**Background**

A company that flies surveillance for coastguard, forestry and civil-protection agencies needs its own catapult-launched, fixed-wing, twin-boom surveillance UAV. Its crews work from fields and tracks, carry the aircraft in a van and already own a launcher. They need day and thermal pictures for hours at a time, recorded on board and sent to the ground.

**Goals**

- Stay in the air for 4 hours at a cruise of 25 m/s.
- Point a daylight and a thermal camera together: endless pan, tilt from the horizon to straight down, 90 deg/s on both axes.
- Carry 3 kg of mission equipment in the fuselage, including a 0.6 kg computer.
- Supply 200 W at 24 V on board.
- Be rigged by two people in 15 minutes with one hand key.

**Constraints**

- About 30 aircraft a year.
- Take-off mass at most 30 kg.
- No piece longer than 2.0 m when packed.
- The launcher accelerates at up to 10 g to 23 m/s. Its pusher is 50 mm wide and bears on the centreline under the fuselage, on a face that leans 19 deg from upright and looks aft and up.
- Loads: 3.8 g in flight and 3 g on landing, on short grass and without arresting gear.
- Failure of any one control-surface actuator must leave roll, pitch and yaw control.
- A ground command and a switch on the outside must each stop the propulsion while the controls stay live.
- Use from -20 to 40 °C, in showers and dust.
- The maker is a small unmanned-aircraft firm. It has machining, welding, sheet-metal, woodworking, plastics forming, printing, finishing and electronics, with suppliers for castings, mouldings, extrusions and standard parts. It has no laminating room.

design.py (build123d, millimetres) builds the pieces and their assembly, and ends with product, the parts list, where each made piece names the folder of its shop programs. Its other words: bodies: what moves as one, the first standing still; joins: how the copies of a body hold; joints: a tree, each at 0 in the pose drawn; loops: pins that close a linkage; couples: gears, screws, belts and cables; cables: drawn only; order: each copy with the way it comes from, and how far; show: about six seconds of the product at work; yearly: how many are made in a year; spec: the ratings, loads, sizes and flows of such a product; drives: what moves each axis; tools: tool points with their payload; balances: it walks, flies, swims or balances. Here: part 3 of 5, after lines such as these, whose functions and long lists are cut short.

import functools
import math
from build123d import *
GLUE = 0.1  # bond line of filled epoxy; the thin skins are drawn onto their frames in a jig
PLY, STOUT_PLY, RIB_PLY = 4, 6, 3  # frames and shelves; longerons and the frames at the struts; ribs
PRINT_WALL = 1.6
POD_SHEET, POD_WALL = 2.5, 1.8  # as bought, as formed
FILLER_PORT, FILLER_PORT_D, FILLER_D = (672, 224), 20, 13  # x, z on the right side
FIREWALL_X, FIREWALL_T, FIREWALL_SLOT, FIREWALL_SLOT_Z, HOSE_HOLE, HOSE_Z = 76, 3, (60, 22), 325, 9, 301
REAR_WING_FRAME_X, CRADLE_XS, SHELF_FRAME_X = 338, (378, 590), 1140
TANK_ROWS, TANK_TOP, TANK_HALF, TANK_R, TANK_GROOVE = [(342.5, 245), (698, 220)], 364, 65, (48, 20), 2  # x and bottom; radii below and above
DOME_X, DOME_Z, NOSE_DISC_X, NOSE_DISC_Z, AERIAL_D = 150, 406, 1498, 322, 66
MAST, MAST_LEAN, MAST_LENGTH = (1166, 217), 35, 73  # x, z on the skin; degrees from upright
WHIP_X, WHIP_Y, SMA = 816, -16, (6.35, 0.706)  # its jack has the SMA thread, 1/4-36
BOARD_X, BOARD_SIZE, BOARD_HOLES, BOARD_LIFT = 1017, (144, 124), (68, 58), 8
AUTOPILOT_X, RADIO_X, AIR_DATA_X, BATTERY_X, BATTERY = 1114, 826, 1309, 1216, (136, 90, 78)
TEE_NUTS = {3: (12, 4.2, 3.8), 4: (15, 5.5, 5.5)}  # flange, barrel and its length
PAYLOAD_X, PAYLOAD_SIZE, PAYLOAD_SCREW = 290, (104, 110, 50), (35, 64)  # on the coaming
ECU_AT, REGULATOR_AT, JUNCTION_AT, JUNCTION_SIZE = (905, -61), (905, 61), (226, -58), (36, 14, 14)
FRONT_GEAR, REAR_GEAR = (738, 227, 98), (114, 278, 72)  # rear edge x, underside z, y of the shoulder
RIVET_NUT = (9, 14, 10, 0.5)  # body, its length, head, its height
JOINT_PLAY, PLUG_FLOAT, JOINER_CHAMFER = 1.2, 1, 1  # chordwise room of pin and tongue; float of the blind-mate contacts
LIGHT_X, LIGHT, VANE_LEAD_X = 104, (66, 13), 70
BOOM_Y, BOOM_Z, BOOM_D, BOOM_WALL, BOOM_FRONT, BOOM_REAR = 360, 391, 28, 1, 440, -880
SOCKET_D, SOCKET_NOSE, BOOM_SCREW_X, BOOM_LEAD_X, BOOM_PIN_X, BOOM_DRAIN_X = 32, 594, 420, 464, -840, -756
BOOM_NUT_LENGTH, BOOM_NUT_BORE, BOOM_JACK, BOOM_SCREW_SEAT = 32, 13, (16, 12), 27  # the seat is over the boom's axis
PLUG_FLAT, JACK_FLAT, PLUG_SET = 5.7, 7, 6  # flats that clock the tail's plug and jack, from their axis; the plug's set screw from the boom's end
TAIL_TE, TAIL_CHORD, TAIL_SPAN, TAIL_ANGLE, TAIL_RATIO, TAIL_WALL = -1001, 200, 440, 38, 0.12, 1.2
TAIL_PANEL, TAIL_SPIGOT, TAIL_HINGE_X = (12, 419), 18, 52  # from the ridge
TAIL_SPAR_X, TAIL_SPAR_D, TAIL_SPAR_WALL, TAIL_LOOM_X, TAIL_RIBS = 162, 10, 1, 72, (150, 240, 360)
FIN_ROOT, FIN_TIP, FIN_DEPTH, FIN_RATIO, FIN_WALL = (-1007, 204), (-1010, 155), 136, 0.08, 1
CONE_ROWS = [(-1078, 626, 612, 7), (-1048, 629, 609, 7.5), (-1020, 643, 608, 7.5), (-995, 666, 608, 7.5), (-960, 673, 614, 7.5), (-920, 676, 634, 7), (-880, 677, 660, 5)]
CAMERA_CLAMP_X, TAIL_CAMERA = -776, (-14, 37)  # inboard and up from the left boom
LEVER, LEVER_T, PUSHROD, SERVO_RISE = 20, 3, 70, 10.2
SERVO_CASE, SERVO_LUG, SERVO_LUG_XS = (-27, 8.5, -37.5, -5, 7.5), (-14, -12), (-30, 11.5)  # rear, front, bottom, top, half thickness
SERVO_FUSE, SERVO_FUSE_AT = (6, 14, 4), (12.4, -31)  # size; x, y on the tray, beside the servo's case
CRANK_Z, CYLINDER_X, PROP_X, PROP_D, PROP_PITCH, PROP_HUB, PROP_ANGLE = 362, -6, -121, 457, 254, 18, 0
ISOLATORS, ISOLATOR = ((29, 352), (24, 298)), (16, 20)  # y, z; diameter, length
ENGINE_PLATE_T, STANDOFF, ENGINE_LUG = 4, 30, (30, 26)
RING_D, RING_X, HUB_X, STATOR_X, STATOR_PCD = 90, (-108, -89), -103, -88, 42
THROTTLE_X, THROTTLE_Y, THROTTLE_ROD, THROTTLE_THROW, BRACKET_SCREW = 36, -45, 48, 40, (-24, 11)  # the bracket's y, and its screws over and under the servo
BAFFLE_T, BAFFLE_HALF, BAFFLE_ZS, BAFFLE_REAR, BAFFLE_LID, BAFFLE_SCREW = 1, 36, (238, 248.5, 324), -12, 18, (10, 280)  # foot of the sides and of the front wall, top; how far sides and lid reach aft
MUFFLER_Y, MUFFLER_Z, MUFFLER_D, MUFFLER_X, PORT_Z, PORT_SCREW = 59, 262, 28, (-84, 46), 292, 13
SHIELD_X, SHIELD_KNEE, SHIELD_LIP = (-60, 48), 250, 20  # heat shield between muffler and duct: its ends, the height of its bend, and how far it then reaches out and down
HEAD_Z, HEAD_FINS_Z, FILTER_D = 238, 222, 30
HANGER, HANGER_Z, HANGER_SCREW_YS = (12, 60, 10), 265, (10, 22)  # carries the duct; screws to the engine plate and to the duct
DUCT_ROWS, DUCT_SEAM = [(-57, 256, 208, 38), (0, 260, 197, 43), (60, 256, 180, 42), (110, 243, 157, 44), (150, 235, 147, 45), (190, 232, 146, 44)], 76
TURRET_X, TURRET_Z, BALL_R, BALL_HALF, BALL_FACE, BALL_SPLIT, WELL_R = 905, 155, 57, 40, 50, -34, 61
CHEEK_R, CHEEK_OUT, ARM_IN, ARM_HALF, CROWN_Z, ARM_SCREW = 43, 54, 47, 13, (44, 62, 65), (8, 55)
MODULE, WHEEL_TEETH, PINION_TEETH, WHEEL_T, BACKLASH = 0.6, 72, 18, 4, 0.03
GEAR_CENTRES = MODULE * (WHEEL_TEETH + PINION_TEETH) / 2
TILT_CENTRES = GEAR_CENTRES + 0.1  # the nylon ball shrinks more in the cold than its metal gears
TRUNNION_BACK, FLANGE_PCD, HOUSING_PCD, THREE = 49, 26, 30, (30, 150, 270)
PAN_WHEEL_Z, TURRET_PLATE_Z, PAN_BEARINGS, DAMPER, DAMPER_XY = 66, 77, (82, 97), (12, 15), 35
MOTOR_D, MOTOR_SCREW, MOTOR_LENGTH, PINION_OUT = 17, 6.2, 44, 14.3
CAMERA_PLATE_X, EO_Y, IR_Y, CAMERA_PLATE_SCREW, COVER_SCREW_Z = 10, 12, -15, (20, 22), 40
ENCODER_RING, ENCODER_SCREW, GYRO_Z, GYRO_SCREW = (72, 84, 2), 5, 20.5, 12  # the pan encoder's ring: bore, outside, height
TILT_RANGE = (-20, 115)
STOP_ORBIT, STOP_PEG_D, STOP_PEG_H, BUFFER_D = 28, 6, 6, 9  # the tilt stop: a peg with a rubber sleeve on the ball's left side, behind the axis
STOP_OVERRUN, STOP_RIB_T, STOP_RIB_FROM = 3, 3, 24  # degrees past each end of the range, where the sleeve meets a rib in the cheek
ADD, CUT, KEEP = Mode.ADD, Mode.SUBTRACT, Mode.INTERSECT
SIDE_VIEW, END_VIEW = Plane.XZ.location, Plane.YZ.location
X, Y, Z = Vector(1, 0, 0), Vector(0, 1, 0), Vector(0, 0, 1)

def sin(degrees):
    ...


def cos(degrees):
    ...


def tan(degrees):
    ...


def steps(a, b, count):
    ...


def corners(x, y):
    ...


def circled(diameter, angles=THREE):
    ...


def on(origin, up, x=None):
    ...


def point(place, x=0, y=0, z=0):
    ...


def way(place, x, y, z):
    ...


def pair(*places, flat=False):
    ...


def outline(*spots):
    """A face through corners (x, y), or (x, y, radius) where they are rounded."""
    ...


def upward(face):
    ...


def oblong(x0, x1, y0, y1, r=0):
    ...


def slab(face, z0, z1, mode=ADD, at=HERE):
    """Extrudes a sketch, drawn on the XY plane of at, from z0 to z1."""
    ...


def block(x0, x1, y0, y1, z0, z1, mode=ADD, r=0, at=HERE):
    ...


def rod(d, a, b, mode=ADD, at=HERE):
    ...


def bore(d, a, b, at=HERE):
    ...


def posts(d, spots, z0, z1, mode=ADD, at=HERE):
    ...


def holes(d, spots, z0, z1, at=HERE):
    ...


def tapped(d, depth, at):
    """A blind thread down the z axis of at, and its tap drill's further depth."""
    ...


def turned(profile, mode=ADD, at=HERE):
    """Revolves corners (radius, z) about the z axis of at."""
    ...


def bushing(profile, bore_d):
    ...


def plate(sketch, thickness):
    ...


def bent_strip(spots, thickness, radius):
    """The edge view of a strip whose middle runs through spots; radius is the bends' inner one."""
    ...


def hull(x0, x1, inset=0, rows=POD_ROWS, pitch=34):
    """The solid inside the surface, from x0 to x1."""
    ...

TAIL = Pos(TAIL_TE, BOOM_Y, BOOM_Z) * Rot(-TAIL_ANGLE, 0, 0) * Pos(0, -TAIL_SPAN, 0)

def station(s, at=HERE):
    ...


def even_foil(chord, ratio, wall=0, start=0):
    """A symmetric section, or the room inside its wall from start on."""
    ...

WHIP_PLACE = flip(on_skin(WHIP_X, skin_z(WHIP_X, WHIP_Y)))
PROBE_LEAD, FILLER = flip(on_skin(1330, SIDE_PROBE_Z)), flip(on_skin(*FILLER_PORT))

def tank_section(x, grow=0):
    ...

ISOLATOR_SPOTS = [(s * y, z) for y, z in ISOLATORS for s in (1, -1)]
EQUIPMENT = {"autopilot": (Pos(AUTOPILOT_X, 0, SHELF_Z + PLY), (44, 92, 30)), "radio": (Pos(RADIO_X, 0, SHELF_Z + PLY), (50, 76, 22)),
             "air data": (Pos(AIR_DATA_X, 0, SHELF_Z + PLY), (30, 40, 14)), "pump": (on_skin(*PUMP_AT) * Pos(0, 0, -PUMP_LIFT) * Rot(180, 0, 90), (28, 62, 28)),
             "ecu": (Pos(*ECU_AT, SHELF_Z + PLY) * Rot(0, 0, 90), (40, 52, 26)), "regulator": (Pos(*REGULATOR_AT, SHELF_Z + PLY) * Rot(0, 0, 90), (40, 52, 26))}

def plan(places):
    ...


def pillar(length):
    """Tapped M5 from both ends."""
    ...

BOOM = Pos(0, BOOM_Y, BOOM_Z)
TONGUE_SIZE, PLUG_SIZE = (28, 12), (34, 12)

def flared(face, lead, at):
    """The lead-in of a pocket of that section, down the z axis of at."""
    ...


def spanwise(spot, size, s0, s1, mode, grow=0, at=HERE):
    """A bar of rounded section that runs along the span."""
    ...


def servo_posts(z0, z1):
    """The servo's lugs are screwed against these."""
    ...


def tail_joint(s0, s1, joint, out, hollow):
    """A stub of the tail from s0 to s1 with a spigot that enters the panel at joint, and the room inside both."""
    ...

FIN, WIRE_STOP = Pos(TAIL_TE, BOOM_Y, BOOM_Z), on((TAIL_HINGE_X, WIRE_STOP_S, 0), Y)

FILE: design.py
@functools.cache
def make_left_fin():
    """The ventral fin, the sleeve on the boom's end and the tail panel's foot."""
    joint, here, down = TAIL_PANEL[1], FIN.inverse() * TAIL, Rot(-90, 0, 0)
    stub, room = tail_joint(joint + 0.1, TAIL_SPAN, joint, -1, 5)
    mouth, floor, r, axis = TAIL_CHORD + 8, BOOM_REAR - TAIL_TE, SOCKET_D / 2, on((0, 0, 0), X)

    def blade(top, bottom, wall=0):
        wires = []
        for s in (top, bottom):
            x, chord = (a + (b - a) * s / FIN_DEPTH for a, b in zip(FIN_ROOT, FIN_TIP))
            wires.append(station(s, down) * Pos(x - TAIL_TE, 0) * even_foil(chord, FIN_RATIO, wall, 16 if wall else 0))
        return Solid.make_loft(wires, ruled=True)
    with BuildPart() as fin:
        turned([(0, -7), (1.8, -7), (r - 0.5, floor - 8, 300), (r - 0.5, mouth - 14), (BOOM_D / 2 + 0.9, mouth), (0, mouth)], at=axis)
        add(blade(-1, FIN_DEPTH))
        add(here * stub)
        add(blade(r + 1, FIN_DEPTH - 1.5, FIN_WALL), mode=CUT)
        add(here * room, mode=CUT)
        turned([(0, 40), (5.5, 40), (12.5, floor - 14), (12.5, floor), (BOOM_D / 2 + 0.1, floor), (BOOM_D / 2 + 0.1, mouth + 1), (0, mouth + 1)], CUT, axis)
        bore(11, (TAIL_LOOM_X, joint - 2, 0), (TAIL_LOOM_X, TAIL_SPAN, 0), here)
        turned([(0, -14), (4, -14), (4, 1), (0, 1)], at=here * WIRE_STOP)
        turned([(0, -30), (1.1, -30), (1.1, 0), (2.9, 0), (2.9, 12), (0, 12)], CUT, here * WIRE_STOP)
        holes(5, [(85, 0), (105, 0)], -r - 5, 0)  # powder escapes
        bore(3.1, (BOOM_PIN_X - TAIL_TE, -15, 0), (BOOM_PIN_X - TAIL_TE, 20, 0))
    return fin.part


@functools.cache
def make_right_fin():
    return mirror(make_left_fin(), Plane.XZ)


RIDGE = Pos(TAIL_TE, 0, TAIL.position.Z)
TAIL_VANE = on((CONE_ROWS[0][0], 0, (CONE_ROWS[0][1] + CONE_ROWS[0][2]) / 2), -X, Z)


@functools.cache
def make_tail_ridge():
    """Joins the two panels, and runs out aft and down into the tail cone."""
    stub, room = tail_joint(-32, TAIL_PANEL[0] - 0.1, TAIL_PANEL[0], 1, 30)
    here, cone = RIDGE.inverse() * TAIL, RIDGE.inverse()
    with BuildPart() as half:
        add(here * stub)
        block(-50, 250, -60, 0, -60, 60, CUT)
        add(here * room, mode=CUT)
    with BuildPart() as ridge:
        add(half.part)
        mirror(about=Plane.XZ)
        add(cone * hull(CONE_ROWS[0][0], CONE_ROWS[-1][0], 0, CONE_ROWS, 14))
        add(cone * hull(CONE_ROWS[0][0] + 11, CONE_ROWS[-2][0] + 20, TAIL_WALL, CONE_ROWS, 14), mode=CUT)
        bore(9, (TAIL_LOOM_X + 8, -18, -4), (TAIL_LOOM_X + 8, 18, -4))  # powder escape
        bore(6.2, (0, 0, 0), (0, 0, -12), cone * TAIL_VANE)
        for side in pair(here):
            bore(1.6, (TAIL_HINGE_X, -30, 0), (TAIL_HINGE_X, TAIL_PANEL[0], 0), side)  # to push the hinge wire out
    return ridge.part


CAMERA_CLAMP = BOOM * Pos(CAMERA_CLAMP_X, 0, 0)
CLAMP_EAR = (-23, 6)  # the screw's height, half the width over the ears


@functools.cache
def make_camera_clamp():
    y, z = TAIL_CAMERA
    with BuildPart() as clamp:
        with BuildSketch(Plane.YZ):
            Circle(BOOM_D / 2 + 3)
            add(oblong(-CLAMP_EAR[1], CLAMP_EAR[1], -36, 0, 3))
            add(outline((-6, 0), (6, 0), (6, z + 4, 4), (y + 10, z + 4), (y + 10, 22), (-6, 16)))
            Circle(BOOM_D / 2, mode=CUT)
            add(oblong(-0.8, 0.8, -40, 0), mode=CUT)
        extrude(amount=7, both=True)
        for end in (X, -X):
            turned([(0, 6.2), (BOOM_D / 2 - 0.2, 6.2), (BOOM_D / 2 + 0.6, 7), (0, 7)], CUT, on((0, 0, 0), end))
        bore(4.4, (0, -10, CLAMP_EAR[0]), (0, 10, CLAMP_EAR[0]))
        bore(3.4, (0, -10, z - 3), (0, 10, z - 3))
    return clamp.part


# ======================================================================== Engine installation

CRANK = on((0, 0, CRANK_Z), X, Y)  # its z is the aircraft's x
ENGINE_PLATE_X = FIREWALL_X - ISOLATOR[1] - ENGINE_PLATE_T
ENGINE_BACK, ENGINE_LUG_T, PORT_Y = ENGINE_PLATE_X - STANDOFF, 6, 36
THROTTLE = on((THROTTLE_X, THROTTLE_Y, CRANK_Z), X, Z)
THROTTLE_SERVO = THROTTLE * Pos(THROTTLE_ROD, 0, 0)
THROTTLE_CASE = THROTTLE_SERVO * Rot(0, -90, 0)  # over the intake, clear of cylinder and mufflers
BRACKET_SCREWS = [(BRACKET_SCREW[0], CRANK_Z + THROTTLE_ROD + s * BRACKET_SCREW[1]) for s in (1, -1)]
BAFFLE_SCREWS = [(s * BAFFLE_SCREW[0], BAFFLE_SCREW[1]) for s in (1, -1)]
PORT_SCREWS = pair(*[on((CYLINDER_X + k * PORT_SCREW, PORT_Y, PORT_Z), Y) for k in (1, -1)])
DUCT_HANGER = Pos(ENGINE_PLATE_X + ENGINE_PLATE_T + HANGER[0] / 2, 0, HANGER_Z)
HANGER_SCREWS = pair(on((HANGER[0] / 2, HANGER_SCREW_YS[0], 0), X))
SHROUD_SEATS, SHROUD_BOSS = pair(DUCT_HANGER * on((0, HANGER_SCREW_YS[1], -HANGER[2] / 2), -Z)), 8
STATOR_SCREWS = [CRANK * Pos(x, y, STATOR_X) * Rot(180, 0, 0) for x, y in circled(STATOR_PCD)]
HALL, TIMING = Pos(-75, 0, CRANK_Z + 21), Pos(-57, 0, CRANK_Z + 21) * Rot(0, 0, -90)
INJECTOR = on((31, 16, CRANK_Z), Y, X)  # in the throttle body, behind the butterfly
DRIVE_PIN = 9


@functools.cache
def make_engine_plate():
    with BuildSketch() as mount:
        add(outline((-33, HANGER_Z - 6, 8), (33, HANGER_Z - 6, 8), (40, 335, 40), (39, 397, 9), (-39, 397, 9), (-40, 335, 40)))
        add(oblong(-36, -FILTER_D / 2 - 1.5, 385, BRACKET_SCREWS[0][1] + 6, 5))  # ear for the throttle's servo
        with Locations(*ISOLATOR_SPOTS, *[(y, CRANK_Z + z) for y, z in corners(*ENGINE_LUG)]):
            Circle(2.75, mode=CUT)
        add(oblong(-FILTER_D / 2 - 1.5, FILTER_D / 2 + 1.5, CRANK_Z - 17, 450, 16), mode=CUT)  # the air filter lifts out
        with Locations(*[(s * HANGER_SCREW_YS[0], HANGER_Z) for s in (1, -1)]):
            Circle(2, mode=CUT)  # M4
        with Locations(*BRACKET_SCREWS):
            Circle(1.7, mode=CUT)
        with Locations(*BAFFLE_SCREWS):
            Circle(1.5, mode=CUT)  # M3
        add(oblong(-20, 20, 322, 337, 7), mode=CUT)
        add(oblong(-12, 12, 288, 315, 7), mode=CUT)
    return plate(mount.sketch, ENGINE_PLATE_T)


@functools.cache
def make_engine_standoff():
    return pillar(STANDOFF)


@functools.cache
def make_isolator(d, length, thread):
    with BuildPart() as bobbin:
        r = d / 2
        turned([(0, 0), (r, 0), (r, 2), (r - 1, length / 2, length), (r, length - 2), (r, length), (0, length)])
        holes(thread, [(0, 0)], 0, thread)
        holes(thread, [(0, 0)], length - thread, length)
    return bobbin.part


@functools.cache
def make_engine():
    """35 cc two-stroke with the cylinder down and a rear intake, started by a hand-held starter on the propeller's washer."""
    cylinder, back = Pos(CYLINDER_X, 0, 0), ENGINE_BACK
    with BuildPart() as engine:
        turned([(0, -98), (15, -98), (15, STATOR_X), (26, STATOR_X), (26, -82), (18, -80), (19, -46, 8), (28, -33, 5), (28, 12), (30, 12), (30, back), (13, back), (13, 44), (11, 44), (11, 52), (0, 52)], at=CRANK)
        for y, z in corners(*ENGINE_LUG):
            slab(outline((0, -11), (math.hypot(y, z) + 7, -5.5, 5), (math.hypot(y, z) + 7, 5.5, 5), (0, 11)), back - ENGINE_LUG_T, back, at=CRANK * Rot(0, 0, math.degrees(math.atan2(z, y))))
        for a in (0, 180):
            slab(outline((15, -81), (24, -81), (27, -30), (15, -30)), -1.5, 1.5, at=CRANK * Rot(0, 0, a) * SIDE_VIEW)
        block(-82, -48, -7, 7, CRANK_Z + 10, HALL.position.Z, r=5)
        block(-24, 24, -24, 24, 326, 346, r=6, at=cylinder)
        posts(42, [(CYLINDER_X, 0)], HEAD_Z + 2, 330)
        for z in range(HEAD_Z + 12, 321, 7):
            block(-33, 33, -33, 33, z, z + 2, r=14, at=cylinder)
        block(-30, 30, -30, 30, HEAD_Z, HEAD_Z + 8, r=14, at=cylinder)
        for y in (-26, -19, -12, 12, 19, 26):
            block(abs(y) / 3 - 32, 32 - abs(y) / 3, y - 1, y + 1, HEAD_FINS_Z, HEAD_Z, at=cylinder)
        rod(12, (0, 0, 0), (0, 0, -10), at=INJECTOR)
        block(-19, 19, -PORT_Y, PORT_Y, PORT_Z - 9, PORT_Z + 9, r=2, at=cylinder)
        posts(14, [(CYLINDER_X, 0)], HEAD_Z - 12, HEAD_Z)  # spark plug
        posts(9, [(CYLINDER_X, 0)], HEAD_Z - 34, HEAD_Z - 12)
        rod(12, (0, -45, 0), (0, -12, 0), at=THROTTLE)
        bore(5.05, (0, -35, 0), (0, -11, 0), THROTTLE)
        bore(12.05, (0, 0, -99), (0, 0, -40), CRANK)
        holes(5.5, corners(*ENGINE_LUG), back - 12, back + 1, CRANK)
        for d, places in ((4, PORT_SCREWS), (3, STATOR_SCREWS), (6, [HALL, TIMING, INJECTOR])):
            for place in places:
                bore(d, (0, 0, 0), (0, 0, -9), place)
    return engine.part


@functools.cache
def make_crankshaft():
    with BuildPart() as shaft:
        turned([(0, -158), (4, -158), (5, -157), (5, HUB_X), (13, HUB_X), (13, -98.5), (6, -98.5), (6, -40.2), (0, -40.2)])
        posts(4, [(DRIVE_PIN, 0)], HUB_X - 4, HUB_X)
    return shaft.part


def lever(shaft_d, reach):
    """An arm on a shaft along -y; its tip is tapped M2.5."""
    with BuildPart() as arm:
        with BuildSketch(Plane.XZ):
            with Locations((0, -LEVER / 2)):
                SlotCenterToCenter(LEVER, 7, rotation=90)
            Circle(4.5)
            with Locations((0, -LEVER)):
                Circle(1.25, mode=CUT)
        extrude(amount=LEVER_T / 2, both=True)
        rod(shaft_d, (0, 0, 0), (0, -reach, 0))
    return arm.part


@functools.cache
def make_throttle_lever():
    return lever(5, 34.9)


@functools.cache
def make_air_filter():
    with BuildPart() as can:
        turned([(10.65, 45), (13, 45), (FILTER_D / 2, 52), (FILTER_D / 2, 68, 3), (0, 68), (0, 52), (10.65, 52)])
    return can.part


def make_engine_fitting(height):
    with BuildPart() as fitting:
        posts(6, [(0, 0)], -7, 0)
        with BuildSketch():
            RegularPolygon(6, 6)
        extrude(amount=5)
        turned([(0, 5), (5, 5), (5, height, 2), (0, height)])
        rod(7, (0, 0, height - 5), (0, 9, height - 5))
    return fitting.part


@functools.cache
def make_generator_stator():
    with BuildPart() as stator:
        with BuildSketch(Plane.XY.offset(-99)):
            Circle(26)
            with PolarLocations(30, 18):
                RectangleRounded(14, 7.4, 1.5)
            Circle(15.05, mode=CUT)
            with Locations(*circled(STATOR_PCD)):
                Circle(1.7, mode=CUT)
        extrude(amount=STATOR_X + 99)
    return stator.part


HUB_D = 84


@functools.cache
def make_generator_rotor():
    rear, front = RING_X
    with BuildPart() as ring:
        turned([(HUB_D / 2 + 0.03, rear), (RING_D / 2, rear, 1.5), (RING_D / 2, front, 1), (38, front), (38, HUB_X), (HUB_D / 2 + 0.03, HUB_X)])
    return ring.part


HUB_PROFILE = [(21, PROP_X + PROP_HUB / 2), (22, PROP_X + PROP_HUB / 2 + 1), (22, RING_X[0]), (HUB_D / 2 - 0.5, RING_X[0]), (HUB_D / 2, RING_X[0] + 0.5), (HUB_D / 2, HUB_X - 0.5), (HUB_D / 2 - 0.5, HUB_X)]
HUB_VENTS, HUB_VENT_D, HUB_BORE, PROP_BORE = circled(62, range(0, 360, 60)), 10, 10.03, 10.1
WASHER_PROFILE = [(12, -8), (17, -3), (17, -0.5), (16.5, 0)]


@functools.cache
def make_generator_hub():
    with BuildPart() as hub:
        add(bushing(HUB_PROFILE, HUB_BORE))
        holes(HUB_VENT_D, HUB_VENTS, -120, -100)
        holes(4.1, [(DRIVE_PIN, 0)], -120, -100)
    return hub.part


@functools.cache
def make_propeller_washer():
    return bushing(WASHER_PROFILE, PROP_BORE)


@functools.cache
def make_propeller():
    """Two blades, 18 x 10, with a 10 mm bore; seen from behind it turns anticlockwise, which tightens its nut."""
    rows = [(10, 26, 0.42), (34, 25, 0.3), (62, 36, 0.16), (100, 41, 0.12), (140, 38, 0.1), (180, 30, 0.09), (210, 20, 0.08), (PROP_D / 2, 8, 0.1)]  # radius, chord, thickness
    wires = []
    for r, chord, ratio in rows:
        angle = min(math.degrees(math.atan(PROP_PITCH / (2 * math.pi * r))), 24 + r / 2.5)
        wires.append(station(r) * Rot(0, 0, 180 - angle) * Pos(-0.55 * chord, 0) * even_foil(chord, ratio))
    blade = Solid.make_loft(wires).mirror(Plane.YZ)
    with BuildPart() as propeller:
        Cylinder(18, PROP_HUB)
        add([blade, Rot(0, 0, 180) * blade])
        Hole(PROP_BORE / 2)
    return propeller.part


@functools.cache
def make_left_muffler():
    rear, front = MUFFLER_X
    r, axis = MUFFLER_D / 2, on((0, MUFFLER_Y, MUFFLER_Z), X)
    with BuildPart() as muffler:
        turned([(0, rear), (r, rear, 4), (r, front, 6), (0, front)], at=axis)
        posts(11, [(0, 0)], rear - 19, rear, at=axis)
        holes(9, [(0, 0)], rear - 19, rear + 10, axis)
        with BuildLine() as header:
            FilletPolyline((CYLINDER_X, PORT_Y + 1, PORT_Z), (CYLINDER_X, MUFFLER_Y, PORT_Z), (CYLINDER_X, MUFFLER_Y, MUFFLER_Z), radius=12)
        with BuildSketch(Plane(header.wire() @ 0, z_dir=Y)):
            Circle(7)
        sweep(path=header.wire())
        slab(Pos(CYLINDER_X, PORT_Z) * oblong(-19, 19, -9, 9, 7), -PORT_Y - 4, -PORT_Y, at=SIDE_VIEW)
        for place in PORT_SCREWS[:2]:
            bore(4.5, (0, 0, 0), (0, 0, 5), place)
    return muffler.part


@functools.cache
def make_right_muffler():
    return mirror(make_left_muffler(), Plane.XZ)


@functools.cache
def make_left_muffler_shield():
    """Keeps the muffler's heat off the nylon duct. The muffler's screws hold its two tabs, and the exhaust pipe passes between them"""
    (rear, front), t, x = SHIELD_X, BAFFLE_T, CYLINDER_X
    y, low, notch, top = PORT_Y + 4 + t / 2, PORT_Z - 22, PORT_Z - 10, PORT_Z + 6
    with BuildPart() as shield:
        slab(bent_strip([(y, top + 2), (y, SHIELD_KNEE), (y + SHIELD_LIP, SHIELD_KNEE - SHIELD_LIP)], t, t), rear - 2, front + 2, at=END_VIEW)
        slab(outline((rear, 200), (front, 200), (front, low, 3), (x + 19, low, 3), (x + 19, top, 3), (x + 8, top, 2), (x + 8, notch, 3),
                     (x - 8, notch, 3), (x - 8, top, 2), (x - 19, top, 3), (x - 19, low, 3), (rear, low, 3)), -80, 0, KEEP, SIDE_VIEW)
        for place in PORT_SCREWS[:2]:
            bore(4.5, (0, 0, 3), (0, 0, 6), place)
    return shield.part


@functools.cache
def make_right_muffler_shield():
    return mirror(make_left_muffler_shield(), Plane.XZ)


@functools.cache
def make_plug_cap():
    with BuildPart() as cap:
        turned([(0, -56), (10, -56, 3), (10, -14), (4.3, -14), (4.3, -34), (0, -34)])
        block(-14, 26, -9, 9, -58, -47, r=6)
        rod(10, (14, 0, -52.5), (14, 22, -52.5))
    return cap.part


def duct(x0, x1, inset):
    return hull(x0, x1, inset, DUCT_ROWS, 18)


@functools.cache
def make_duct_hanger():
    width, length, thickness = HANGER
    with BuildPart() as bar:
        block(-width / 2, width / 2, -length / 2, length / 2, -thickness / 2, thickness / 2, r=2)
        holes(4, [(0, s * HANGER_SCREW_YS[1]) for s in (1, -1)], -thickness, thickness)  # M4
        for place in HANGER_SCREWS:
            bore(4.5, (0, 0, 0), (0, 0, -width), place)
    return bar.part


@functools.cache
def make_cooling_shroud():
    """It hangs from the engine plate, clear of the hot cylinder. A ramp inside turns the air up to the head's fins and into the baffle"""
    rear, half, front = DUCT_ROWS[0][0], BAFFLE_HALF + 1.5, ENGINE_PLATE_X - 2
    with BuildPart() as room:
        add(duct(rear - 1, DUCT_SEAM + 1, PRINT_WALL))
        holes(12, plan(SHROUD_SEATS), 150, 300)
        slab(outline((front + 2, 175), (front + 4, 175), (CYLINDER_X + 35, HEAD_FINS_Z - 2), (CYLINDER_X + 33, HEAD_FINS_Z - 2)), -60, 60, CUT, SIDE_VIEW)
    with BuildPart() as shroud:
        add(duct(rear, DUCT_SEAM, 0))
        add(room.part, mode=CUT)
        slab(outline((CYLINDER_X - 35.5, -half, 16), (front, -half, 1), (front, half, 1), (CYLINDER_X - 35.5, half, 16)), HEAD_Z - 8, 300, CUT)
        holes(24, [(CYLINDER_X, 0)], 150, HEAD_Z)
        for place in SHROUD_SEATS:
            posts(12, [(0, 0)], 0, 20, at=place)
            turned([(0, -1), (2.25, -1), (2.25, SHROUD_BOSS), (4.5, SHROUD_BOSS), (4.5, 100), (0, 100)], CUT, place)
    return shroud.part


BAFFLE_ARCH = [(32, BAFFLE_ZS[1]), (24, 254.5), (12, 258.5)]  # over the shroud's roof
BAFFLE_HOLES = [(3.4, BAFFLE_SCREWS), (10, ISOLATOR_SPOTS[2:]), (5, [(s * HANGER_SCREW_YS[0], HANGER_Z) for s in (1, -1)])]


def baffle_side():
    """The corners of a side in side view, from its bend's foot round to its top; the exhaust port lies in the slot."""
    (low, foot, top), bend, port = BAFFLE_ZS, ENGINE_PLATE_X - 2 * BAFFLE_T, CYLINDER_X + 21
    return [(bend - 2, foot), (bend - 2, low), (BAFFLE_REAR, low, 3), (BAFFLE_REAR, PORT_Z - 11, 3), (port, PORT_Z - 11, 3), (port, PORT_Z + 11, 3), (BAFFLE_REAR, PORT_Z + 11, 3), (BAFFLE_REAR, top - 3, 3)]


@functools.cache
def make_baffle():
    """A box ahead of the cylinder: the duct's air can leave it only between the fins"""
    (_, foot, top), t, x = BAFFLE_ZS, BAFFLE_T, ENGINE_PLATE_X
    y, wall = BAFFLE_HALF - t / 2, x - t / 2
    with BuildPart() as baffle:
        slab(bent_strip([(BAFFLE_REAR, -y), (wall, -y), (wall, y), (BAFFLE_REAR, y)], t, t), BAFFLE_ZS[0], top - 3)
        slab(outline((x, foot), *baffle_side(), (x, top - 3)), -50, 50, KEEP, SIDE_VIEW)
        slab(outline(*BAFFLE_ARCH, *[(-y, z) for y, z in BAFFLE_ARCH[::-1]]), x - 2 * t, x, CUT, END_VIEW)
        slab(bent_strip([(wall, top - 6), (wall, top - t / 2), (BAFFLE_LID, top - t / 2)], t, t), 3 - BAFFLE_HALF, BAFFLE_HALF - 3, at=SIDE_VIEW)
        for d, spots in BAFFLE_HOLES:
            holes(d, spots, x - t, x, END_VIEW)
    return baffle.part


@functools.cache
def make_cooling_inlet():
    front, pad = DUCT_ROWS[-1][0], on((150, -42.5, 200), -Y, X)
    with BuildPart() as inlet:
        add(duct(DUCT_SEAM + 0.3, front, 0))
        add(duct(DUCT_SEAM - 8, DUCT_SEAM + 3, PRINT_WALL + GLUE))
        with BuildSketch(Plane(pad)):
            Ellipse(19, 9)
        extrude(amount=4)
        posts(5, [(0, 0)], 4, 6, at=pad)
        add(duct(DUCT_SEAM + 6, front + 1, PRINT_WALL), mode=CUT)
        add(duct(DUCT_SEAM - 9, DUCT_SEAM + 7, 2 * PRINT_WALL), mode=CUT)
    return inlet.part


@functools.cache
def make_throttle_bracket():
    """A frame round the servo's case, with a foot on the engine plate's ear."""
    (rear, front, *_, half), foot, (y, z) = SERVO_CASE, ENGINE_PLATE_X - THROTTLE_X, BRACKET_SCREW
    with BuildPart() as bracket:
        block(SERVO_LUG_XS[0] - 3.6, foot, SERVO_LUG[0] - 8.5, SERVO_LUG[0], -half - 3, half + 3)
        block(front + 0.3, foot, SERVO_LUG[0] - 14, SERVO_LUG[0], -z - 4.5, z + 4.5)
        block(rear - 0.3, front + 0.3, -40, 0, -half - 0.3, half + 0.3, CUT)
        servo_posts(-half, half)
        holes(4, [(THROTTLE_Y - y, z), (THROTTLE_Y - y, -z)], foot - 6, foot, END_VIEW)
    return bracket.part


# ======================================================================== Turret

CHEEKS = [on((0, 0, 0), Y, -X), on((0, 0, 0), -Y, X)]  # z outward, y up
BEARING_6802 = (15, 24, 5)
BEARING_SEAT, JOURNAL_R, SHOULDER_R, SHAFT_BORE, PILOT = BALL_HALF - BEARING_6802[2], BEARING_6802[0] / 2, 8.7, 9, (6, 1.5)
TILT_MOTOR = CHEEKS[1] * Pos(0, -TILT_CENTRES, BEARING_SEAT)
TILT_STOP = CHEEKS[0] * Pos(STOP_ORBIT, 0, BALL_HALF)
PAN_MOTOR = Pos(0, GEAR_CENTRES, TURRET_PLATE_Z + 3) * Rot(180, 0, 0)
MOTOR_SCREW_SPOTS = [(MOTOR_SCREW, 0), (-MOTOR_SCREW, 0)]
BALL_SEAT_D, MOTOR_PILOT = BEARING_6802[1] + 0.04, 6.03  # the bearings are bonded in
BALL_FRONT = on((0, 0, 0), X, Y)  # x to the left, y up
WINDOWS = ((EO_Y, 26), (IR_Y, 18))
CAMERA_SCREW_SPOTS = [[(y + k * d, -k * d) for k in (1, -1)] for y, d in ((EO_Y, 11), (IR_Y, 7.5))]
PLATE_SCREW_SPOTS = [(s * CAMERA_PLATE_SCREW[0], CAMERA_PLATE_SCREW[1]) for s in (1, -1)]
COVER_SCREW_SPOTS = [(0, COVER_SCREW_Z), (0, -COVER_SCREW_Z)]
ARM_SCREW_SPOTS = [(s * ARM_SCREW[0], ARM_SCREW[1]) for s in (1, -1)]
PAN_TOP = PAN_BEARINGS[1] + BEARING_6802[2]
HOUSING_Z = (TURRET_PLATE_Z + 3, PAN_TOP + 0.1)
PAN_ENCODER, ENCODER_SCREW_SPOTS = Pos(-sum(ENCODER_RING[:2]) / 4, 0, TURRET_PLATE_Z), [(0, ENCODER_SCREW), (0, -ENCODER_SCREW)]
ENCODER_LEAD = PAN_ENCODER * Pos(11, 0, 3)
GYRO, GYRO_SCREW_SPOTS = BALL_FRONT * Pos(0, GYRO_Z, CAMERA_PLATE_X) * Rot(180, 0, 0), [(GYRO_SCREW, 0), (-GYRO_SCREW, 0)]


def gear_outline(teeth):
    """Involute teeth of 20 degrees."""
    pitch = MODULE * teeth / 2
    base, root, tip = pitch * cos(20), pitch - 1.25 * MODULE, pitch + MODULE

    def flank(r, middle, side):
        pressure = math.acos(min(base / r, 1))
        half = math.degrees((math.pi * MODULE / 2 - BACKLASH) / (2 * pitch) + tan(20) - math.radians(20) - math.tan(pressure) + pressure)
        return Vector(r * cos(middle + side * half), r * sin(middle + side * half))
    edges = []
    for k in range(teeth):
        a, b = 360 * k / teeth, 360 * (k + 1) / teeth
        edges += [Edge.make_three_point_arc(*(flank(r, a, -1) for r in (root, pitch, tip))), Edge.make_line(flank(tip, a, -1), flank(tip, a, 1)),
                  Edge.make_three_point_arc(*(flank(r, a, 1) for r in (tip, pitch, root))), Edge.make_line(flank(root, a, 1), flank(root, b, -1))]
    return upward(Face(Wire(edges)))


def tip_radius(teeth):
    return MODULE * (teeth / 2 + 1)


def journal_profile(flange_r, shoulder, end):
    """A flanged hollow shaft, from its pilot under z = 0 to the journal's end."""
    return [(PILOT[0] - 0.35, -PILOT[1]), (PILOT[0] - 0.05, 0.3 - PILOT[1]), (PILOT[0] - 0.05, 0), (flange_r, 0), (flange_r, WHEEL_T), (SHOULDER_R, WHEEL_T),
            (SHOULDER_R, shoulder), (JOURNAL_R, shoulder), (JOURNAL_R, end - 0.5), (JOURNAL_R - 0.5, end)]


JOURNALS = {"trunnion": journal_profile(17, TRUNNION_BACK - BALL_HALF - 0.15, TRUNNION_BACK - BEARING_SEAT),
            "tilt wheel": journal_profile(tip_radius(WHEEL_TEETH), TRUNNION_BACK - BALL_HALF, TRUNNION_BACK - BEARING_SEAT),
            "pan shaft": journal_profile(tip_radius(WHEEL_TEETH), PAN_BEARINGS[0] - PAN_WHEEL_Z, PAN_TOP + 4 - PAN_WHEEL_Z)}
CIRCLIP_GROOVE = (14.3, PAN_TOP - PAN_WHEEL_Z, 1.1)  # DIN 471 for a 15 mm shaft


def journal(kind):
    with BuildPart() as shaft:
        add(bushing(JOURNALS[kind], SHAFT_BORE))
        if kind != "trunnion":
            slab(gear_outline(WHEEL_TEETH), -5, 60, KEEP)
        if kind == "pan shaft":
            d, z, width = CIRCLIP_GROOVE
            turned([(d / 2, z), (9, z), (9, z + width), (d / 2, z + width)], CUT)
        holes(2.5, circled(FLANGE_PCD), -1, WHEEL_T)  # M2.5
    return shaft.part


@functools.cache
def make_trunnion():
    return journal("trunnion")


@functools.cache
def make_tilt_wheel():
    return journal("tilt wheel")


@functools.cache
def make_pan_shaft():
    return journal("pan shaft")


PINION_HUB, PINION_SET = (4.5, 5.5, 9.8), 7.6  # radius, from, to; the set screw's place


@functools.cache
def make_pinion():
    with BuildPart() as pinion:
        slab(gear_outline(PINION_TEETH), PINION_HUB[2], PINION_OUT)
        posts(2 * PINION_HUB[0], [(0, 0)], *PINION_HUB[1:])
        holes(3, [(0, 0)], 0, 20)
        bore(2, (0, 0, PINION_SET), (6, 0, PINION_SET))  # M2
    return pinion.part


HOUSING_PROFILE = [(10, HOUSING_Z[0] - 2.5), (10.5, HOUSING_Z[0] - 2), (10.5, HOUSING_Z[0]), (17.5, HOUSING_Z[0]), (18, HOUSING_Z[0] + 0.5), (18, HOUSING_Z[1] - 0.5), (17.5, HOUSING_Z[1])]
HOUSING_BORE, HOUSING_TAP_DEPTH = 18.5, 6
HOUSING_SEAT = [(BEARING_6802[1] / 2, PAN_BEARINGS[0]), (BEARING_6802[1] / 2, HOUSING_Z[1] - 0.5), (BEARING_6802[1] / 2 + 0.5, HOUSING_Z[1])]
HOUSING_TAPS = [on((x, y, HOUSING_Z[0]), -Z) for x, y in circled(HOUSING_PCD)] + [Pos(-x, -y, HOUSING_Z[1]) for x, y in circled(HOUSING_PCD)]


@functools.cache
def make_pan_housing():
    with BuildPart() as housing:
        add(bushing(HOUSING_PROFILE, HOUSING_BORE))
        turned([(0, PAN_BEARINGS[0]), *HOUSING_SEAT, (0, HOUSING_Z[1])], CUT)
        for place in HOUSING_TAPS:
            tapped(2.5, HOUSING_TAP_DEPTH, place)
    return housing.part


SPACER_PROFILE, SPACER_BORE = [(11.95, PAN_BEARINGS[0] + BEARING_6802[2]), (11.95, PAN_BEARINGS[1])], 21


@functools.cache
def make_bearing_spacer():
    return bushing(SPACER_PROFILE, SPACER_BORE)


HOUSING_PILOT, SEAT_LEAD = 21.03, 0.3

@functools.cache
def make_turret_plate():
    """The reamed seats of the pan housing and the pan motor set the gears' centres."""
    with BuildSketch() as base:
        RectangleRounded(2 * DAMPER_XY + 16, 2 * DAMPER_XY + 16, 8)
        Circle(HOUSING_PILOT / 2, mode=CUT)
        for d, spots in ((4.5, corners(DAMPER_XY, DAMPER_XY)), (2.9, circled(HOUSING_PCD)), (MOTOR_PILOT, [(0, GEAR_CENTRES)]), (2.2, [(x, GEAR_CENTRES) for x, _ in MOTOR_SCREW_SPOTS]),
                         (2.4, [(PAN_ENCODER.position.X, y) for _, y in ENCODER_SCREW_SPOTS]), (6, [(ENCODER_LEAD.position.X, 0)])):
            with Locations(*spots):
                Circle(d / 2, mode=CUT)
    with BuildPart() as flat:
        add(plate(base.sketch, 3))
        chamfer(flat.faces().sort_by(Axis.Z)[-1].edges().sort_by_distance((0, GEAR_CENTRES, 0))[0], SEAT_LEAD)
    return flat.part


@functools.cache
def make_slip_ring_cap():
    z = HOUSING_Z[1]
    with BuildPart() as cap:
        turned([(11, z), (18, z), (18, z + 3), (12.3, z + 3), (12.3, z + 7.5), (8, z + 9), (8, z + 20), (6.3, z + 20), (6.3, z + 6), (11, z + 6)])
        holes(2.9, circled(HOUSING_PCD, [a + 60 for a in THREE]), z, z + 3)
    return cap.part


@functools.cache
def make_crown():
    """The yoke's head: it turns in the collar and carries both cheeks."""
    low, under, top = CROWN_Z
    r, pilot = WELL_R - 3, ENCODER_RING[0] / 2 - 0.15
    with BuildPart() as crown:
        turned([(0, under), (r - 2, under), (r - 2, low), (r, low), (r, top), (pilot, top), (pilot, top + 0.7), (pilot - 0.5, top + 1.2), (pilot - 2, top + 1.2), (pilot - 2, top),
                (17, top), (17, PAN_WHEEL_Z), (0, PAN_WHEEL_Z)])
        for cheek in CHEEKS:
            block(-ARM_HALF - 2, ARM_HALF + 2, low + 5, under + 1, ARM_IN - 9, r - 4, at=cheek)
            block(-ARM_HALF - 0.2, ARM_HALF + 0.2, 0, 80, ARM_IN, 70, CUT, at=cheek)
            block(-2, 2, low, under, 30, 60, CUT, at=cheek)
            holes(4, ARM_SCREW_SPOTS, ARM_IN - 7, ARM_IN, cheek)
        holes(2 * PILOT[0] + 0.1, [(0, 0)], low, 70)
        holes(2.9, circled(FLANGE_PCD), low, 70)
    return crown.part


@functools.cache
def make_cheek():
    inner, floor = BALL_HALF + 1, CHEEK_OUT - 2.5
    with BuildPart() as cheek:
        turned([(CHEEK_R - 2, inner), (CHEEK_R, inner), (CHEEK_R, CHEEK_OUT, 3), (9, CHEEK_OUT), (9, CHEEK_OUT + 4, 2), (0, CHEEK_OUT + 4), (0, TRUNNION_BACK), (17, TRUNNION_BACK), (17, floor), (CHEEK_R - 2, floor)])
        block(-ARM_HALF, ARM_HALF, 38, CROWN_Z[2], ARM_IN, CHEEK_OUT, r=2)
        block(-4, 4, 0, CROWN_Z[2] - 1, CHEEK_OUT - 1, CHEEK_OUT + 2.6, r=2)
        for end, sense in zip(TILT_RANGE, (-1, 1)):  # ribs of the tilt stop
            rib = Rot(0, 0, end + sense * STOP_OVERRUN) * Pos(0, sense * (BUFFER_D + STOP_RIB_T) / 2, 0)
            block(STOP_RIB_FROM, CHEEK_R - 2, -STOP_RIB_T / 2, STOP_RIB_T / 2, inner, floor, at=rib)
        holes(2 * PILOT[0] + 0.1, [(0, 0)], TRUNNION_BACK, CHEEK_OUT + 1)
        block(-2, 2, 0, CROWN_Z[1], CHEEK_OUT - 3, CHEEK_OUT + 1, CUT)  # way of the loom
        block(-2, 2, CROWN_Z[0] + 4, CROWN_Z[1], ARM_IN, CHEEK_OUT, CUT)
        holes(2.9, circled(FLANGE_PCD), TRUNNION_BACK, floor)
        holes(5, circled(FLANGE_PCD), floor, 60)
        holes(3.4, ARM_SCREW_SPOTS, ARM_IN, CHEEK_OUT)
    return cheek.part


def ball_shell(rear, front):
    with BuildPart() as room:
        Sphere(BALL_R - 2, rotation=(90, 0, 180))
        block(-60, BALL_FACE - 3, 3 - BALL_HALF, BALL_HALF - 3, -60, 60, KEEP)
        for cheek in CHEEKS:
            holes(30, [(0, 0)], BEARING_SEAT - 2, 60, cheek)
        holes(MOTOR_D + 3, [(0, 0)], 0, 10, TILT_MOTOR)
        holes(6, PLATE_SCREW_SPOTS, CAMERA_PLATE_X + 2, 60, BALL_FRONT)
        holes(8, COVER_SCREW_SPOTS, -60, BALL_SPLIT + 8, BALL_FRONT)
    with BuildPart() as ball:
        Sphere(BALL_R, rotation=(90, 0, 180))
        block(rear, front, -BALL_HALF, BALL_HALF, -60, 60, KEEP)
        add(room.part, mode=CUT)
    return ball.part


@functools.cache
def make_ball():
    r = BALL_SEAT_D / 2
    with BuildPart() as ball:
        add(ball_shell(BALL_SPLIT, BALL_FACE))
        posts(STOP_PEG_D, [(0, 0)], 0, STOP_PEG_H, at=TILT_STOP)
        chamfer(ball.edges().sort_by(Axis.Y)[-1], 0.5)
        for cheek in CHEEKS:
            turned([(0, 30), (10.5, 30), (10.5, BEARING_SEAT), (r, BEARING_SEAT), (r, BALL_HALF - 0.4), (r + 0.4, BALL_HALF), (0, BALL_HALF)], CUT, cheek)
        holes(MOTOR_PILOT, [(0, 0)], -1, 6, TILT_MOTOR)
        holes(2.3, MOTOR_SCREW_SPOTS, -1, 6, TILT_MOTOR)
        holes(4.2, MOTOR_SCREW_SPOTS, 2.8, 6, TILT_MOTOR)
        for y, d in WINDOWS:
            turned([(0, 40), (d / 2 - 1.5, 40), (d / 2 - 1.5, BALL_FACE - 1.5), (d / 2 + 0.1, BALL_FACE - 1.5), (d / 2 + 0.1, 60), (0, 60)], CUT, BALL_FRONT * Pos(y, 0, 0))
        holes(1.7, PLATE_SCREW_SPOTS, CAMERA_PLATE_X, CAMERA_PLATE_X + 9, BALL_FRONT)
        holes(1.7, COVER_SCREW_SPOTS, BALL_SPLIT, BALL_SPLIT + 6.5, BALL_FRONT)
    return ball.part


@functools.cache
def make_ball_cover():
    with BuildPart() as cover:
        add(ball_shell(-60, BALL_SPLIT))
        holes(2.4, COVER_SCREW_SPOTS, -60, BALL_SPLIT, BALL_FRONT)
        holes(4.8, COVER_SCREW_SPOTS, -60, BALL_SPLIT - 1.6, BALL_FRONT)
    return cover.part


@functools.cache
def make_camera_plate():
    with BuildSketch() as carrier:
        add(oblong(-27, 28, -16, 26.5, 4))
        for d, spots in ((2.4, PLATE_SCREW_SPOTS + CAMERA_SCREW_SPOTS[0] + CAMERA_SCREW_SPOTS[1]), (12, [(EO_Y, 0), (IR_Y, 0)]), (2, [(x, GYRO_Z) for x, _ in GYRO_SCREW_SPOTS])):
            with Locations(*spots):
                Circle(d / 2, mode=CUT)
    return plate(carrier.sketch, 2)


# ======================================================================== Bought parts

def socket_screw(d, length, head, key):
    with BuildPart() as screw:
        turned([(0, -length), (0.38 * d, -length), (d / 2, 0.12 * d - length), (d / 2, 0), *head, (0, head[-1][1])])
        with BuildSketch(Plane.XY.offset(head[-1][1])):
            RegularPolygon(key / 2, 6, major_radius=False)
        extrude(amount=-0.55 * head[-1][1], mode=CUT)
    return screw.part


@functools.cache
def make_cap_screw(d, length):  # ISO 4762
    across_head, key = {2: (3.8, 1.5), 2.5: (4.5, 2), 3: (5.5, 2.5), 4: (7, 3), 5: (8.5, 4), 6: (10, 5)}[d]
    return socket_screw(d, length, [(across_head / 2, 0), (across_head / 2, 0.9 * d), (0.45 * across_head, d)], key)


@functools.cache
def make_button_screw(d, length):  # ISO 7380
    across_head, key = {3: (5.7, 2), 4: (7.6, 2.5), 5: (9.5, 3), 6: (10.5, 4)}[d]
    r, high = across_head / 2, 0.55 * d
    return socket_screw(d, length, [(r, 0), (r, 0.15 * high), (0.9 * r, 0.4 * high), (0.46 * r, high)], key)


@functools.cache
def make_tapping_screw(d, length):
    r, high = 0.95 * d, 0.83 * d
    with BuildPart() as screw:
        turned([(0, -length), (0.1 * d, -length), (d / 2, 0.8 * d - length), (d / 2, 0), (r, 0), (r, 0.58 * high), (0.66 * r, high), (0, high)])
        for a in (0, 90):
            block(-d / 2, d / 2, -0.25, 0.25, high / 2, d, CUT, at=Rot(0, 0, a))
    return screw.part


@functools.cache
def make_link_screw():
    return socket_screw(2.5, 3, [(1.5, 0), (1.5, 4), (2.5, 4), (2.5, 6)], 1.5)


@functools.cache
def make_cylinder(d, z0, z1, bore_d=0):
    with BuildPart() as drum:
        posts(d, [(0, 0)], z0, z1)
        if bore_d:
            holes(bore_d, [(0, 0)], z0, z1)
    return drum.part


@functools.cache
def make_ring(d, bore_d):
    with BuildPart() as ring:
        add(make_cylinder(d, 0, BEARING_6802[2], bore_d))
        chamfer([e for e in ring.edges().filter_by(GeomType.CIRCLE) if round(2 * e.radius, 2) in BEARING_6802[:2]], 0.3)
    return ring.part


@functools.cache
def make_insert(d, length):
    return make_cylinder(d + 1, -length, 0, d)


@functools.cache
def make_dowel(d, length):  # ISO 2338
    with BuildPart() as pin:
        turned([(0, 0), (0.4 * d, 0), (d / 2, 0.1 * d), (d / 2, length - 0.1 * d), (0.4 * d, length), (0, length)])
    return pin.part


@functools.cache
def make_nut(d, flats, height, collar=0):
    with BuildPart() as nut:
        with BuildSketch():
            RegularPolygon(flats / 2, 6, major_radius=False)
        extrude(amount=height)
        if collar:
            turned([(0, height), (0.47 * flats, height), (0.4 * flats, collar), (0, collar)])
        holes(d, [(0, 0)], 0, height + collar)
    return nut.part


@functools.cache
def make_tee_nut(d):
    flange, barrel, length = TEE_NUTS[d]
    return bushing([(flange / 2, -1), (flange / 2, 0), (barrel / 2, 0), (barrel / 2, length)], d)


@functools.cache
def make_skid_nut():
    """Drawn as it goes in, before its body bulges under the wall"""
    body, length, head, high = RIVET_NUT
    with BuildPart() as nut:
        turned([(3, -length), (body / 2, -length), (body / 2, 0), (head / 2, 0), (head / 2, high), (3.6, high), (3.6, -6), (3, -6)])
    return nut.part


@functools.cache
def make_round_grommet(hole, bore_d, panel):
    """Its groove lies under z = 0."""
    r, lip = hole / 2, hole / 16
    return bushing([(r + lip, -panel - 1.5), (r + lip, -panel), (r, -panel), (r, 0), (r + 2, 0), (r + 2, 1), (r + 1, 1.8)], bore_d)


@functools.cache
def make_grommet():
    length, width = FIREWALL_SLOT
    with BuildPart() as grommet:
        with BuildSketch():
            SlotOverall(length + 3, width + 3)
            SlotOverall(length - 3, width - 3, mode=CUT)
        extrude(amount=FIREWALL_T / 2 + 1.5, both=True)
        with BuildSketch():
            SlotOverall(length + 6, width + 6)
            SlotOverall(length, width, mode=CUT)
        extrude(amount=FIREWALL_T / 2, both=True, mode=CUT)
    return grommet.part


@functools.cache
def make_circlip():
    with BuildPart() as clip:
        with BuildSketch():
            Circle(9)
            Circle(CIRCLIP_GROOVE[0] / 2, mode=CUT)
            add(oblong(0, 12, -1, 1), mode=CUT)
        extrude(amount=1)
    return clip.part


@functools.cache
def make_servo():
    rear, front, bottom, top, half = SERVO_CASE
    with BuildPart() as case:
        slab(oblong(rear, front, -half, half, 1.5), -top, -bottom, at=SIDE_VIEW)
        block(SERVO_LUG_XS[0] - 3, SERVO_LUG_XS[1] + 3, *SERVO_LUG, -half, half)
        rod(11, (0, top, 0), (0, top + 1.5, 0))
        bore(6, (0, 0, 0), (0, -12, 0))
        for x in SERVO_LUG_XS:
            bore(2.5, (x, 0, 0), (x, -20, 0))
    return case.part


@functools.cache
def make_servo_fuse():
    """In the lead of a surface's servo"""
    length, width, height = SERVO_FUSE
    with BuildPart() as fuse:
        block(-length / 2, length / 2, -width / 2, width / 2, 0, height, r=1)
    return fuse.part


@functools.cache
def make_servo_output():
    return lever(5.95, 11.9)


@functools.cache
def make_pushrod(length):
    """M3 rod with a ball link at each end."""
    with BuildPart() as link:
        rod(3, (0, 0, 0), (length, 0, 0))
        for x, inward in ((0, 1), (length, -1)):
            posts(7.5, [(x, 0)], -1.8, 1.8)
            block(*sorted((x, x + inward * 17)), -2.4, 2.4, -1.75, 1.75)
            holes(3.06, [(x, 0)], -2, 2)
    return link.part


@functools.cache
def make_gearmotor():
    with BuildPart() as motor:
        turned([(1.52, 2), (3, 2), (3, 0), (MOTOR_D / 2, 0), (MOTOR_D / 2, -19), (8, -19), (8, -36), (MOTOR_D / 2, -36), (MOTOR_D / 2, -MOTOR_LENGTH), (0, -MOTOR_LENGTH), (0, -8), (1.52, -8)])
        holes(2, MOTOR_SCREW_SPOTS, -5, 0)
    return motor.part


@functools.cache
def make_gearmotor_shaft():
    with BuildPart() as shaft:
        posts(2.99, [(0, 0)], -7.9, 14)
        block(1, 2, -2, 2, 4, 14, CUT)
    return shaft.part


@functools.cache
def make_slip_ring_rotor():
    return bushing([(4.47, PAN_TOP - 2), (4.47, PAN_TOP + 5), (3, PAN_TOP + 5), (3, PAN_TOP + 16)], 0)


@functools.cache
def make_slip_ring_stator():
    with BuildPart() as capsule:
        posts(12.5, [(0, 0)], PAN_TOP + 6.2, PAN_TOP + 26)
        holes(6.05, [(0, 0)], PAN_TOP, PAN_TOP + 16.1)
    return capsule.part


@functools.cache
def make_pan_encoder():
    with BuildPart() as head:
        block(-4, 4, -8, 8, CROWN_Z[2] + ENCODER_RING[2] + 1 - TURRET_PLATE_Z, 0, r=1)
        holes(2, ENCODER_SCREW_SPOTS, -4.5, 0)
    return head.part


@functools.cache
def make_tilt_encoder():
    """Its spigot lies in the ball's boss, a millimetre from the magnet."""
    return bushing([(14, BEARING_SEAT - 5), (14, BEARING_SEAT - 2), (10.35, BEARING_SEAT - 2), (10.35, BEARING_SEAT - 1)], 0)


@functools.cache
def make_gimbal_controller():
    with BuildPart() as case:
        block(-GYRO_SCREW - 3, GYRO_SCREW + 3, -5.5, 5.5, 0, 2, r=2)
        block(3 - GYRO_SCREW, GYRO_SCREW - 3, -5.5, 5.5, 2, 12, r=1)
        holes(2.4, GYRO_SCREW_SPOTS, 0, 2)
    return case.part


def make_camera(k, size, length, lens_d):
    y, back = WINDOWS[k][0], CAMERA_PLATE_X + 2
    with BuildPart() as camera:
        block(y - size / 2, y + size / 2, -size / 2, size / 2, back, back + length, r=2)
        posts(lens_d, [(y, 0)], back + length, BALL_FACE - 3.5)
        holes(2, CAMERA_SCREW_SPOTS[k], back, back + 5)
    return camera.part


@functools.cache
def make_unit(name, fins=0):
    """A boxed unit on a base flange with two screws."""
    length, width, height = EQUIPMENT[name][1]
    with BuildPart() as unit:
        block(-length / 2, length / 2, -width / 2 - 10, width / 2 + 10, 0, 2, r=4)
        if name == "pump":
            rod(height - 2, (0, -width / 2, height / 2 + 0.5), (0, width / 2, height / 2 + 0.5))
            block(-8, 8, -width / 2 + 6, width / 2 - 6, 1, 8)
        else:
            block(-length / 2, length / 2, -width / 2, width / 2, 2, height, r=3)
        for x in steps(5 - length / 2, length / 2 - 5, fins - 1) if fins else []:
            block(x - 1.5, x + 1.5, -width, width, height - 5, height, CUT)
        holes(3.4, [(0, s * (width / 2 + 5.5)) for s in (1, -1)], 0, 2)
    return unit.part


@functools.cache
def make_payload():
    length, width, height = PAYLOAD_SIZE
    with BuildPart() as case:
        block(-length / 2, length / 2, -PAYLOAD_SCREW[1] - 6, PAYLOAD_SCREW[1] + 6, 0, 4, r=6)
        slab(outline((-width / 2, 2), (width / 2, 2), (width / 2, height, 10), (-width / 2, height, 10)), -length / 2, length / 2, at=END_VIEW)
        for y in steps(-36, 36, 8):
            block(-length, length, y - 2.5, y + 2.5, height - 8, height, CUT)
        holes(4.5, corners(*PAYLOAD_SCREW), 0, 4)
    return case.part


@functools.cache
def make_battery():
    with BuildPart() as pack:
        slab(oblong(-BATTERY[1] / 2, BATTERY[1] / 2, 0, BATTERY[2], 3), -BATTERY[0] / 2, BATTERY[0] / 2, at=END_VIEW)
    return pack.part


@functools.cache
def make_battery_strap():
    half = BATTERY[1] / 2
    with BuildPart() as strap:
        slab(oblong(-half - 1, half + 1, -PLY - 1, BATTERY[2] + 1, 1), -10, 10, at=END_VIEW)
        slab(oblong(-half, half, -PLY, BATTERY[2]), -10, 10, CUT, END_VIEW)
    return strap.part


@functools.cache
def make_fuel_tank():
    def body(wall):
        grooves = [(x + along, depth) for x in CRADLE_XS for along, depth in ((-0.6 - wall, 0), (-0.3 - wall, TANK_GROOVE), (PLY + 1 + wall, TANK_GROOVE), (PLY + 2 + wall, 0))]
        rows = [(TANK_ROWS[0][0] + wall, 0), *grooves, (TANK_ROWS[1][0] - wall, 0)]
        return Solid.make_loft([END_VIEW * Pos(0, 0, x) * tank_section(x, -wall - depth).outer_wire() for x, depth in rows], ruled=True)
    with BuildPart() as tank:
        add(body(0))
        add(body(1), mode=CUT)
        turned([(0, -30), (FILLER_D / 2, -30), (FILLER_D / 2, 2, 1), (0, 2)], at=FILLER)  # filler and drain valve
    return tank.part


@functools.cache
def make_aerial():
    d = AERIAL_D
    with BuildPart() as disc:
        turned([(0, 0), (d / 2, 0), (d / 2, 3), (d / 2 - 10, 8, 20), (0, 9)])
    return disc.part


@functools.cache
def make_mast_probe():
    z = MAST_LENGTH
    with BuildPart() as probe:
        turned([(0, -9), (3, -9), (3, 1.5), (5, 1.5), (5, 6), (2, 8), (2, z), (0, z)])
        turned([(0, -28), (3.2, -28, 1), (3.2, 18), (2, 22), (2, 66), (2.8, 68), (2.8, 76, 1.5), (0, 76)], at=on((0, 0, z), X))
    return probe.part


@functools.cache
def make_whip():
    knee = 42
    with BuildPart() as whip:
        turned([(0, -8), (SMA[0] / 2, -8), (SMA[0] / 2, 0.1), (5, 0.1), (5, 16), (4, 17), (4, knee + 3, 2), (0, knee + 3)])
        turned([(0, 0), (3.4, 0), (3.2, 110), (2.2, 116), (2, 170, 1), (0, 170)], at=on((0, 0, knee), way(WHIP_PLACE.inverse(), -1, 0, -1)))
    return whip.part


@functools.cache
def make_switch():
    with BuildPart() as switch:
        turned([(0, -18), (5, -18), (5, -POD_WALL - 0.2), (3, -POD_WALL - 0.2), (3, 5), (1.3, 5), (1.6, 14, 1), (0, 14)])
    return switch.part


def panel_body(length, reach):
    """A switch's or socket's M12 bush, with its body behind the skin."""
    turned([(0, -length), (8.5, -length), (8.5, -POD_WALL - 0.7), (6, -POD_WALL - 0.7), (6, reach), (0, reach)])


@functools.cache
def make_master_switch():
    with BuildPart() as switch:
        panel_body(22, 7)
        turned([(0, 7), (2, 7), (2, 11), (3.5, 12), (3.5, 19, 2), (0, 19)])
    return switch.part


@functools.cache
def make_charge_socket():
    with BuildPart() as socket:
        panel_body(18, 7)
        turned([(0, 7), (5.5, 7), (5.5, 10, 2), (0, 10)])  # its cap
    return socket.part


@functools.cache
def make_engine_connector():
    length, width, height = JUNCTION_SIZE
    with BuildPart() as housing:
        block(-length / 2, length / 2, -width / 2, width / 2, 0, height, r=2)
        block(-6, 6, -3, 3, height, height + 2, r=1)  # its latch
    return housing.part


@functools.cache
def make_wing_plug():
    with BuildPart() as plug:
        spanwise((0, 0), PLUG_SIZE, -3, 14, ADD)
        spanwise((0, 0), (24, 7), -9, 0, ADD)
    return plug.part


@functools.cache
def make_wing_socket():
    """Its contacts float in the shell, and the plug's nose centres them."""
    mouth, room = on((0, -3.9, 0), Y, X), oblong(-12 - PLUG_FLOAT, 12 + PLUG_FLOAT, -3.5 - PLUG_FLOAT, 3.5 + PLUG_FLOAT, 2)
    with BuildPart() as socket:
        spanwise((0, 0), PLUG_SIZE, -20, -3.9, ADD)
        slab(room, -5.6, 0, CUT, mouth)
        flared(room, 0.6, mouth)
        spanwise((0, 0), (20, 4.5), -10, -9, ADD)  # the sprung contacts
    return socket.part


@functools.cache
def make_boom_plug():
    with BuildPart() as plug:
        add(bushing([(BOOM_NUT_BORE / 2 - 0.05, -12), (BOOM_NUT_BORE / 2 - 0.05, 0), (4.5, 0), (4.5, 7), (3.5, 8)], 0))
        block(PLUG_FLAT, 10, -10, 10, -12, 0, CUT)
    return plug.part


@functools.cache
def make_boom_jack():
    """Its contacts float in the shell, and the plug's nose centres them."""
    r = 4.5 + PLUG_FLOAT
    with BuildPart() as jack:
        turned([(r + 0.6, 0.5), (BOOM_JACK[0] / 2, 0.5), (BOOM_JACK[0] / 2, BOOM_JACK[1]), (0, BOOM_JACK[1]), (0, 8), (3, 8), (3, 8.5), (r, 8.5), (r, 1.1)])  # the sprung contacts stand on its floor
        block(-10, -JACK_FLAT, -10, 10, 0, BOOM_JACK[1], CUT)
    return jack.part


@functools.cache
def make_light():
    with BuildPart() as lamp:
        block(-LIGHT[0] / 2, LIGHT[0] / 2, -LIGHT[1] / 2, LIGHT[1] / 2, 0, 9, r=6)
        fillet(lamp.edges().group_by(Axis.Z)[-1], 4.5)
    return lamp.part


@functools.cache
def make_wind_vane():
    with BuildPart() as vane:
        turned([(0, -11), (3, -11), (3, 0), (6.5, 0), (6.5, 9, 4), (0, 9)])
        for a in (0, 180):
            block(4, 21, -2.5, 2.5, -0.4, 0.4, r=2, at=Pos(0, 0, 5) * Rot(0, 0, a) * Rot(35, 0, 0))
    return vane.part


@functools.cache
def make_tail_camera():
    with BuildPart() as camera:
        slab(oblong(-10, 10, -10, 10, 3), -12, 10, at=END_VIEW)
        rod(12, (10, 0, 0), (14, 0, 0))
        bore(3, (0, 10, -3), (0, 2, -3))
    return camera.part


@functools.cache
def make_power_board():
    with BuildPart() as board:
        block(-BOARD_SIZE[0] / 2, BOARD_SIZE[0] / 2, -BOARD_SIZE[1] / 2, BOARD_SIZE[1] / 2, 0, 1.6, r=3)
        holes(3.2, corners(*BOARD_HOLES), 0, 1.6)
    return board.part


# ======================================================================== Where the copies stand

OVER = Rot(180, 0, 0)
GEARS = (FRONT_GEAR, REAR_GEAR)


def link_screw(arm):
    return arm * on((0, LEVER_T / 2, -LEVER), Y)


def pushrod(arm, servo):
    return on(point(arm, 0, LEVER_T / 2 + 2, -LEVER), way(arm, 0, 1, 0), servo.position - arm.position)
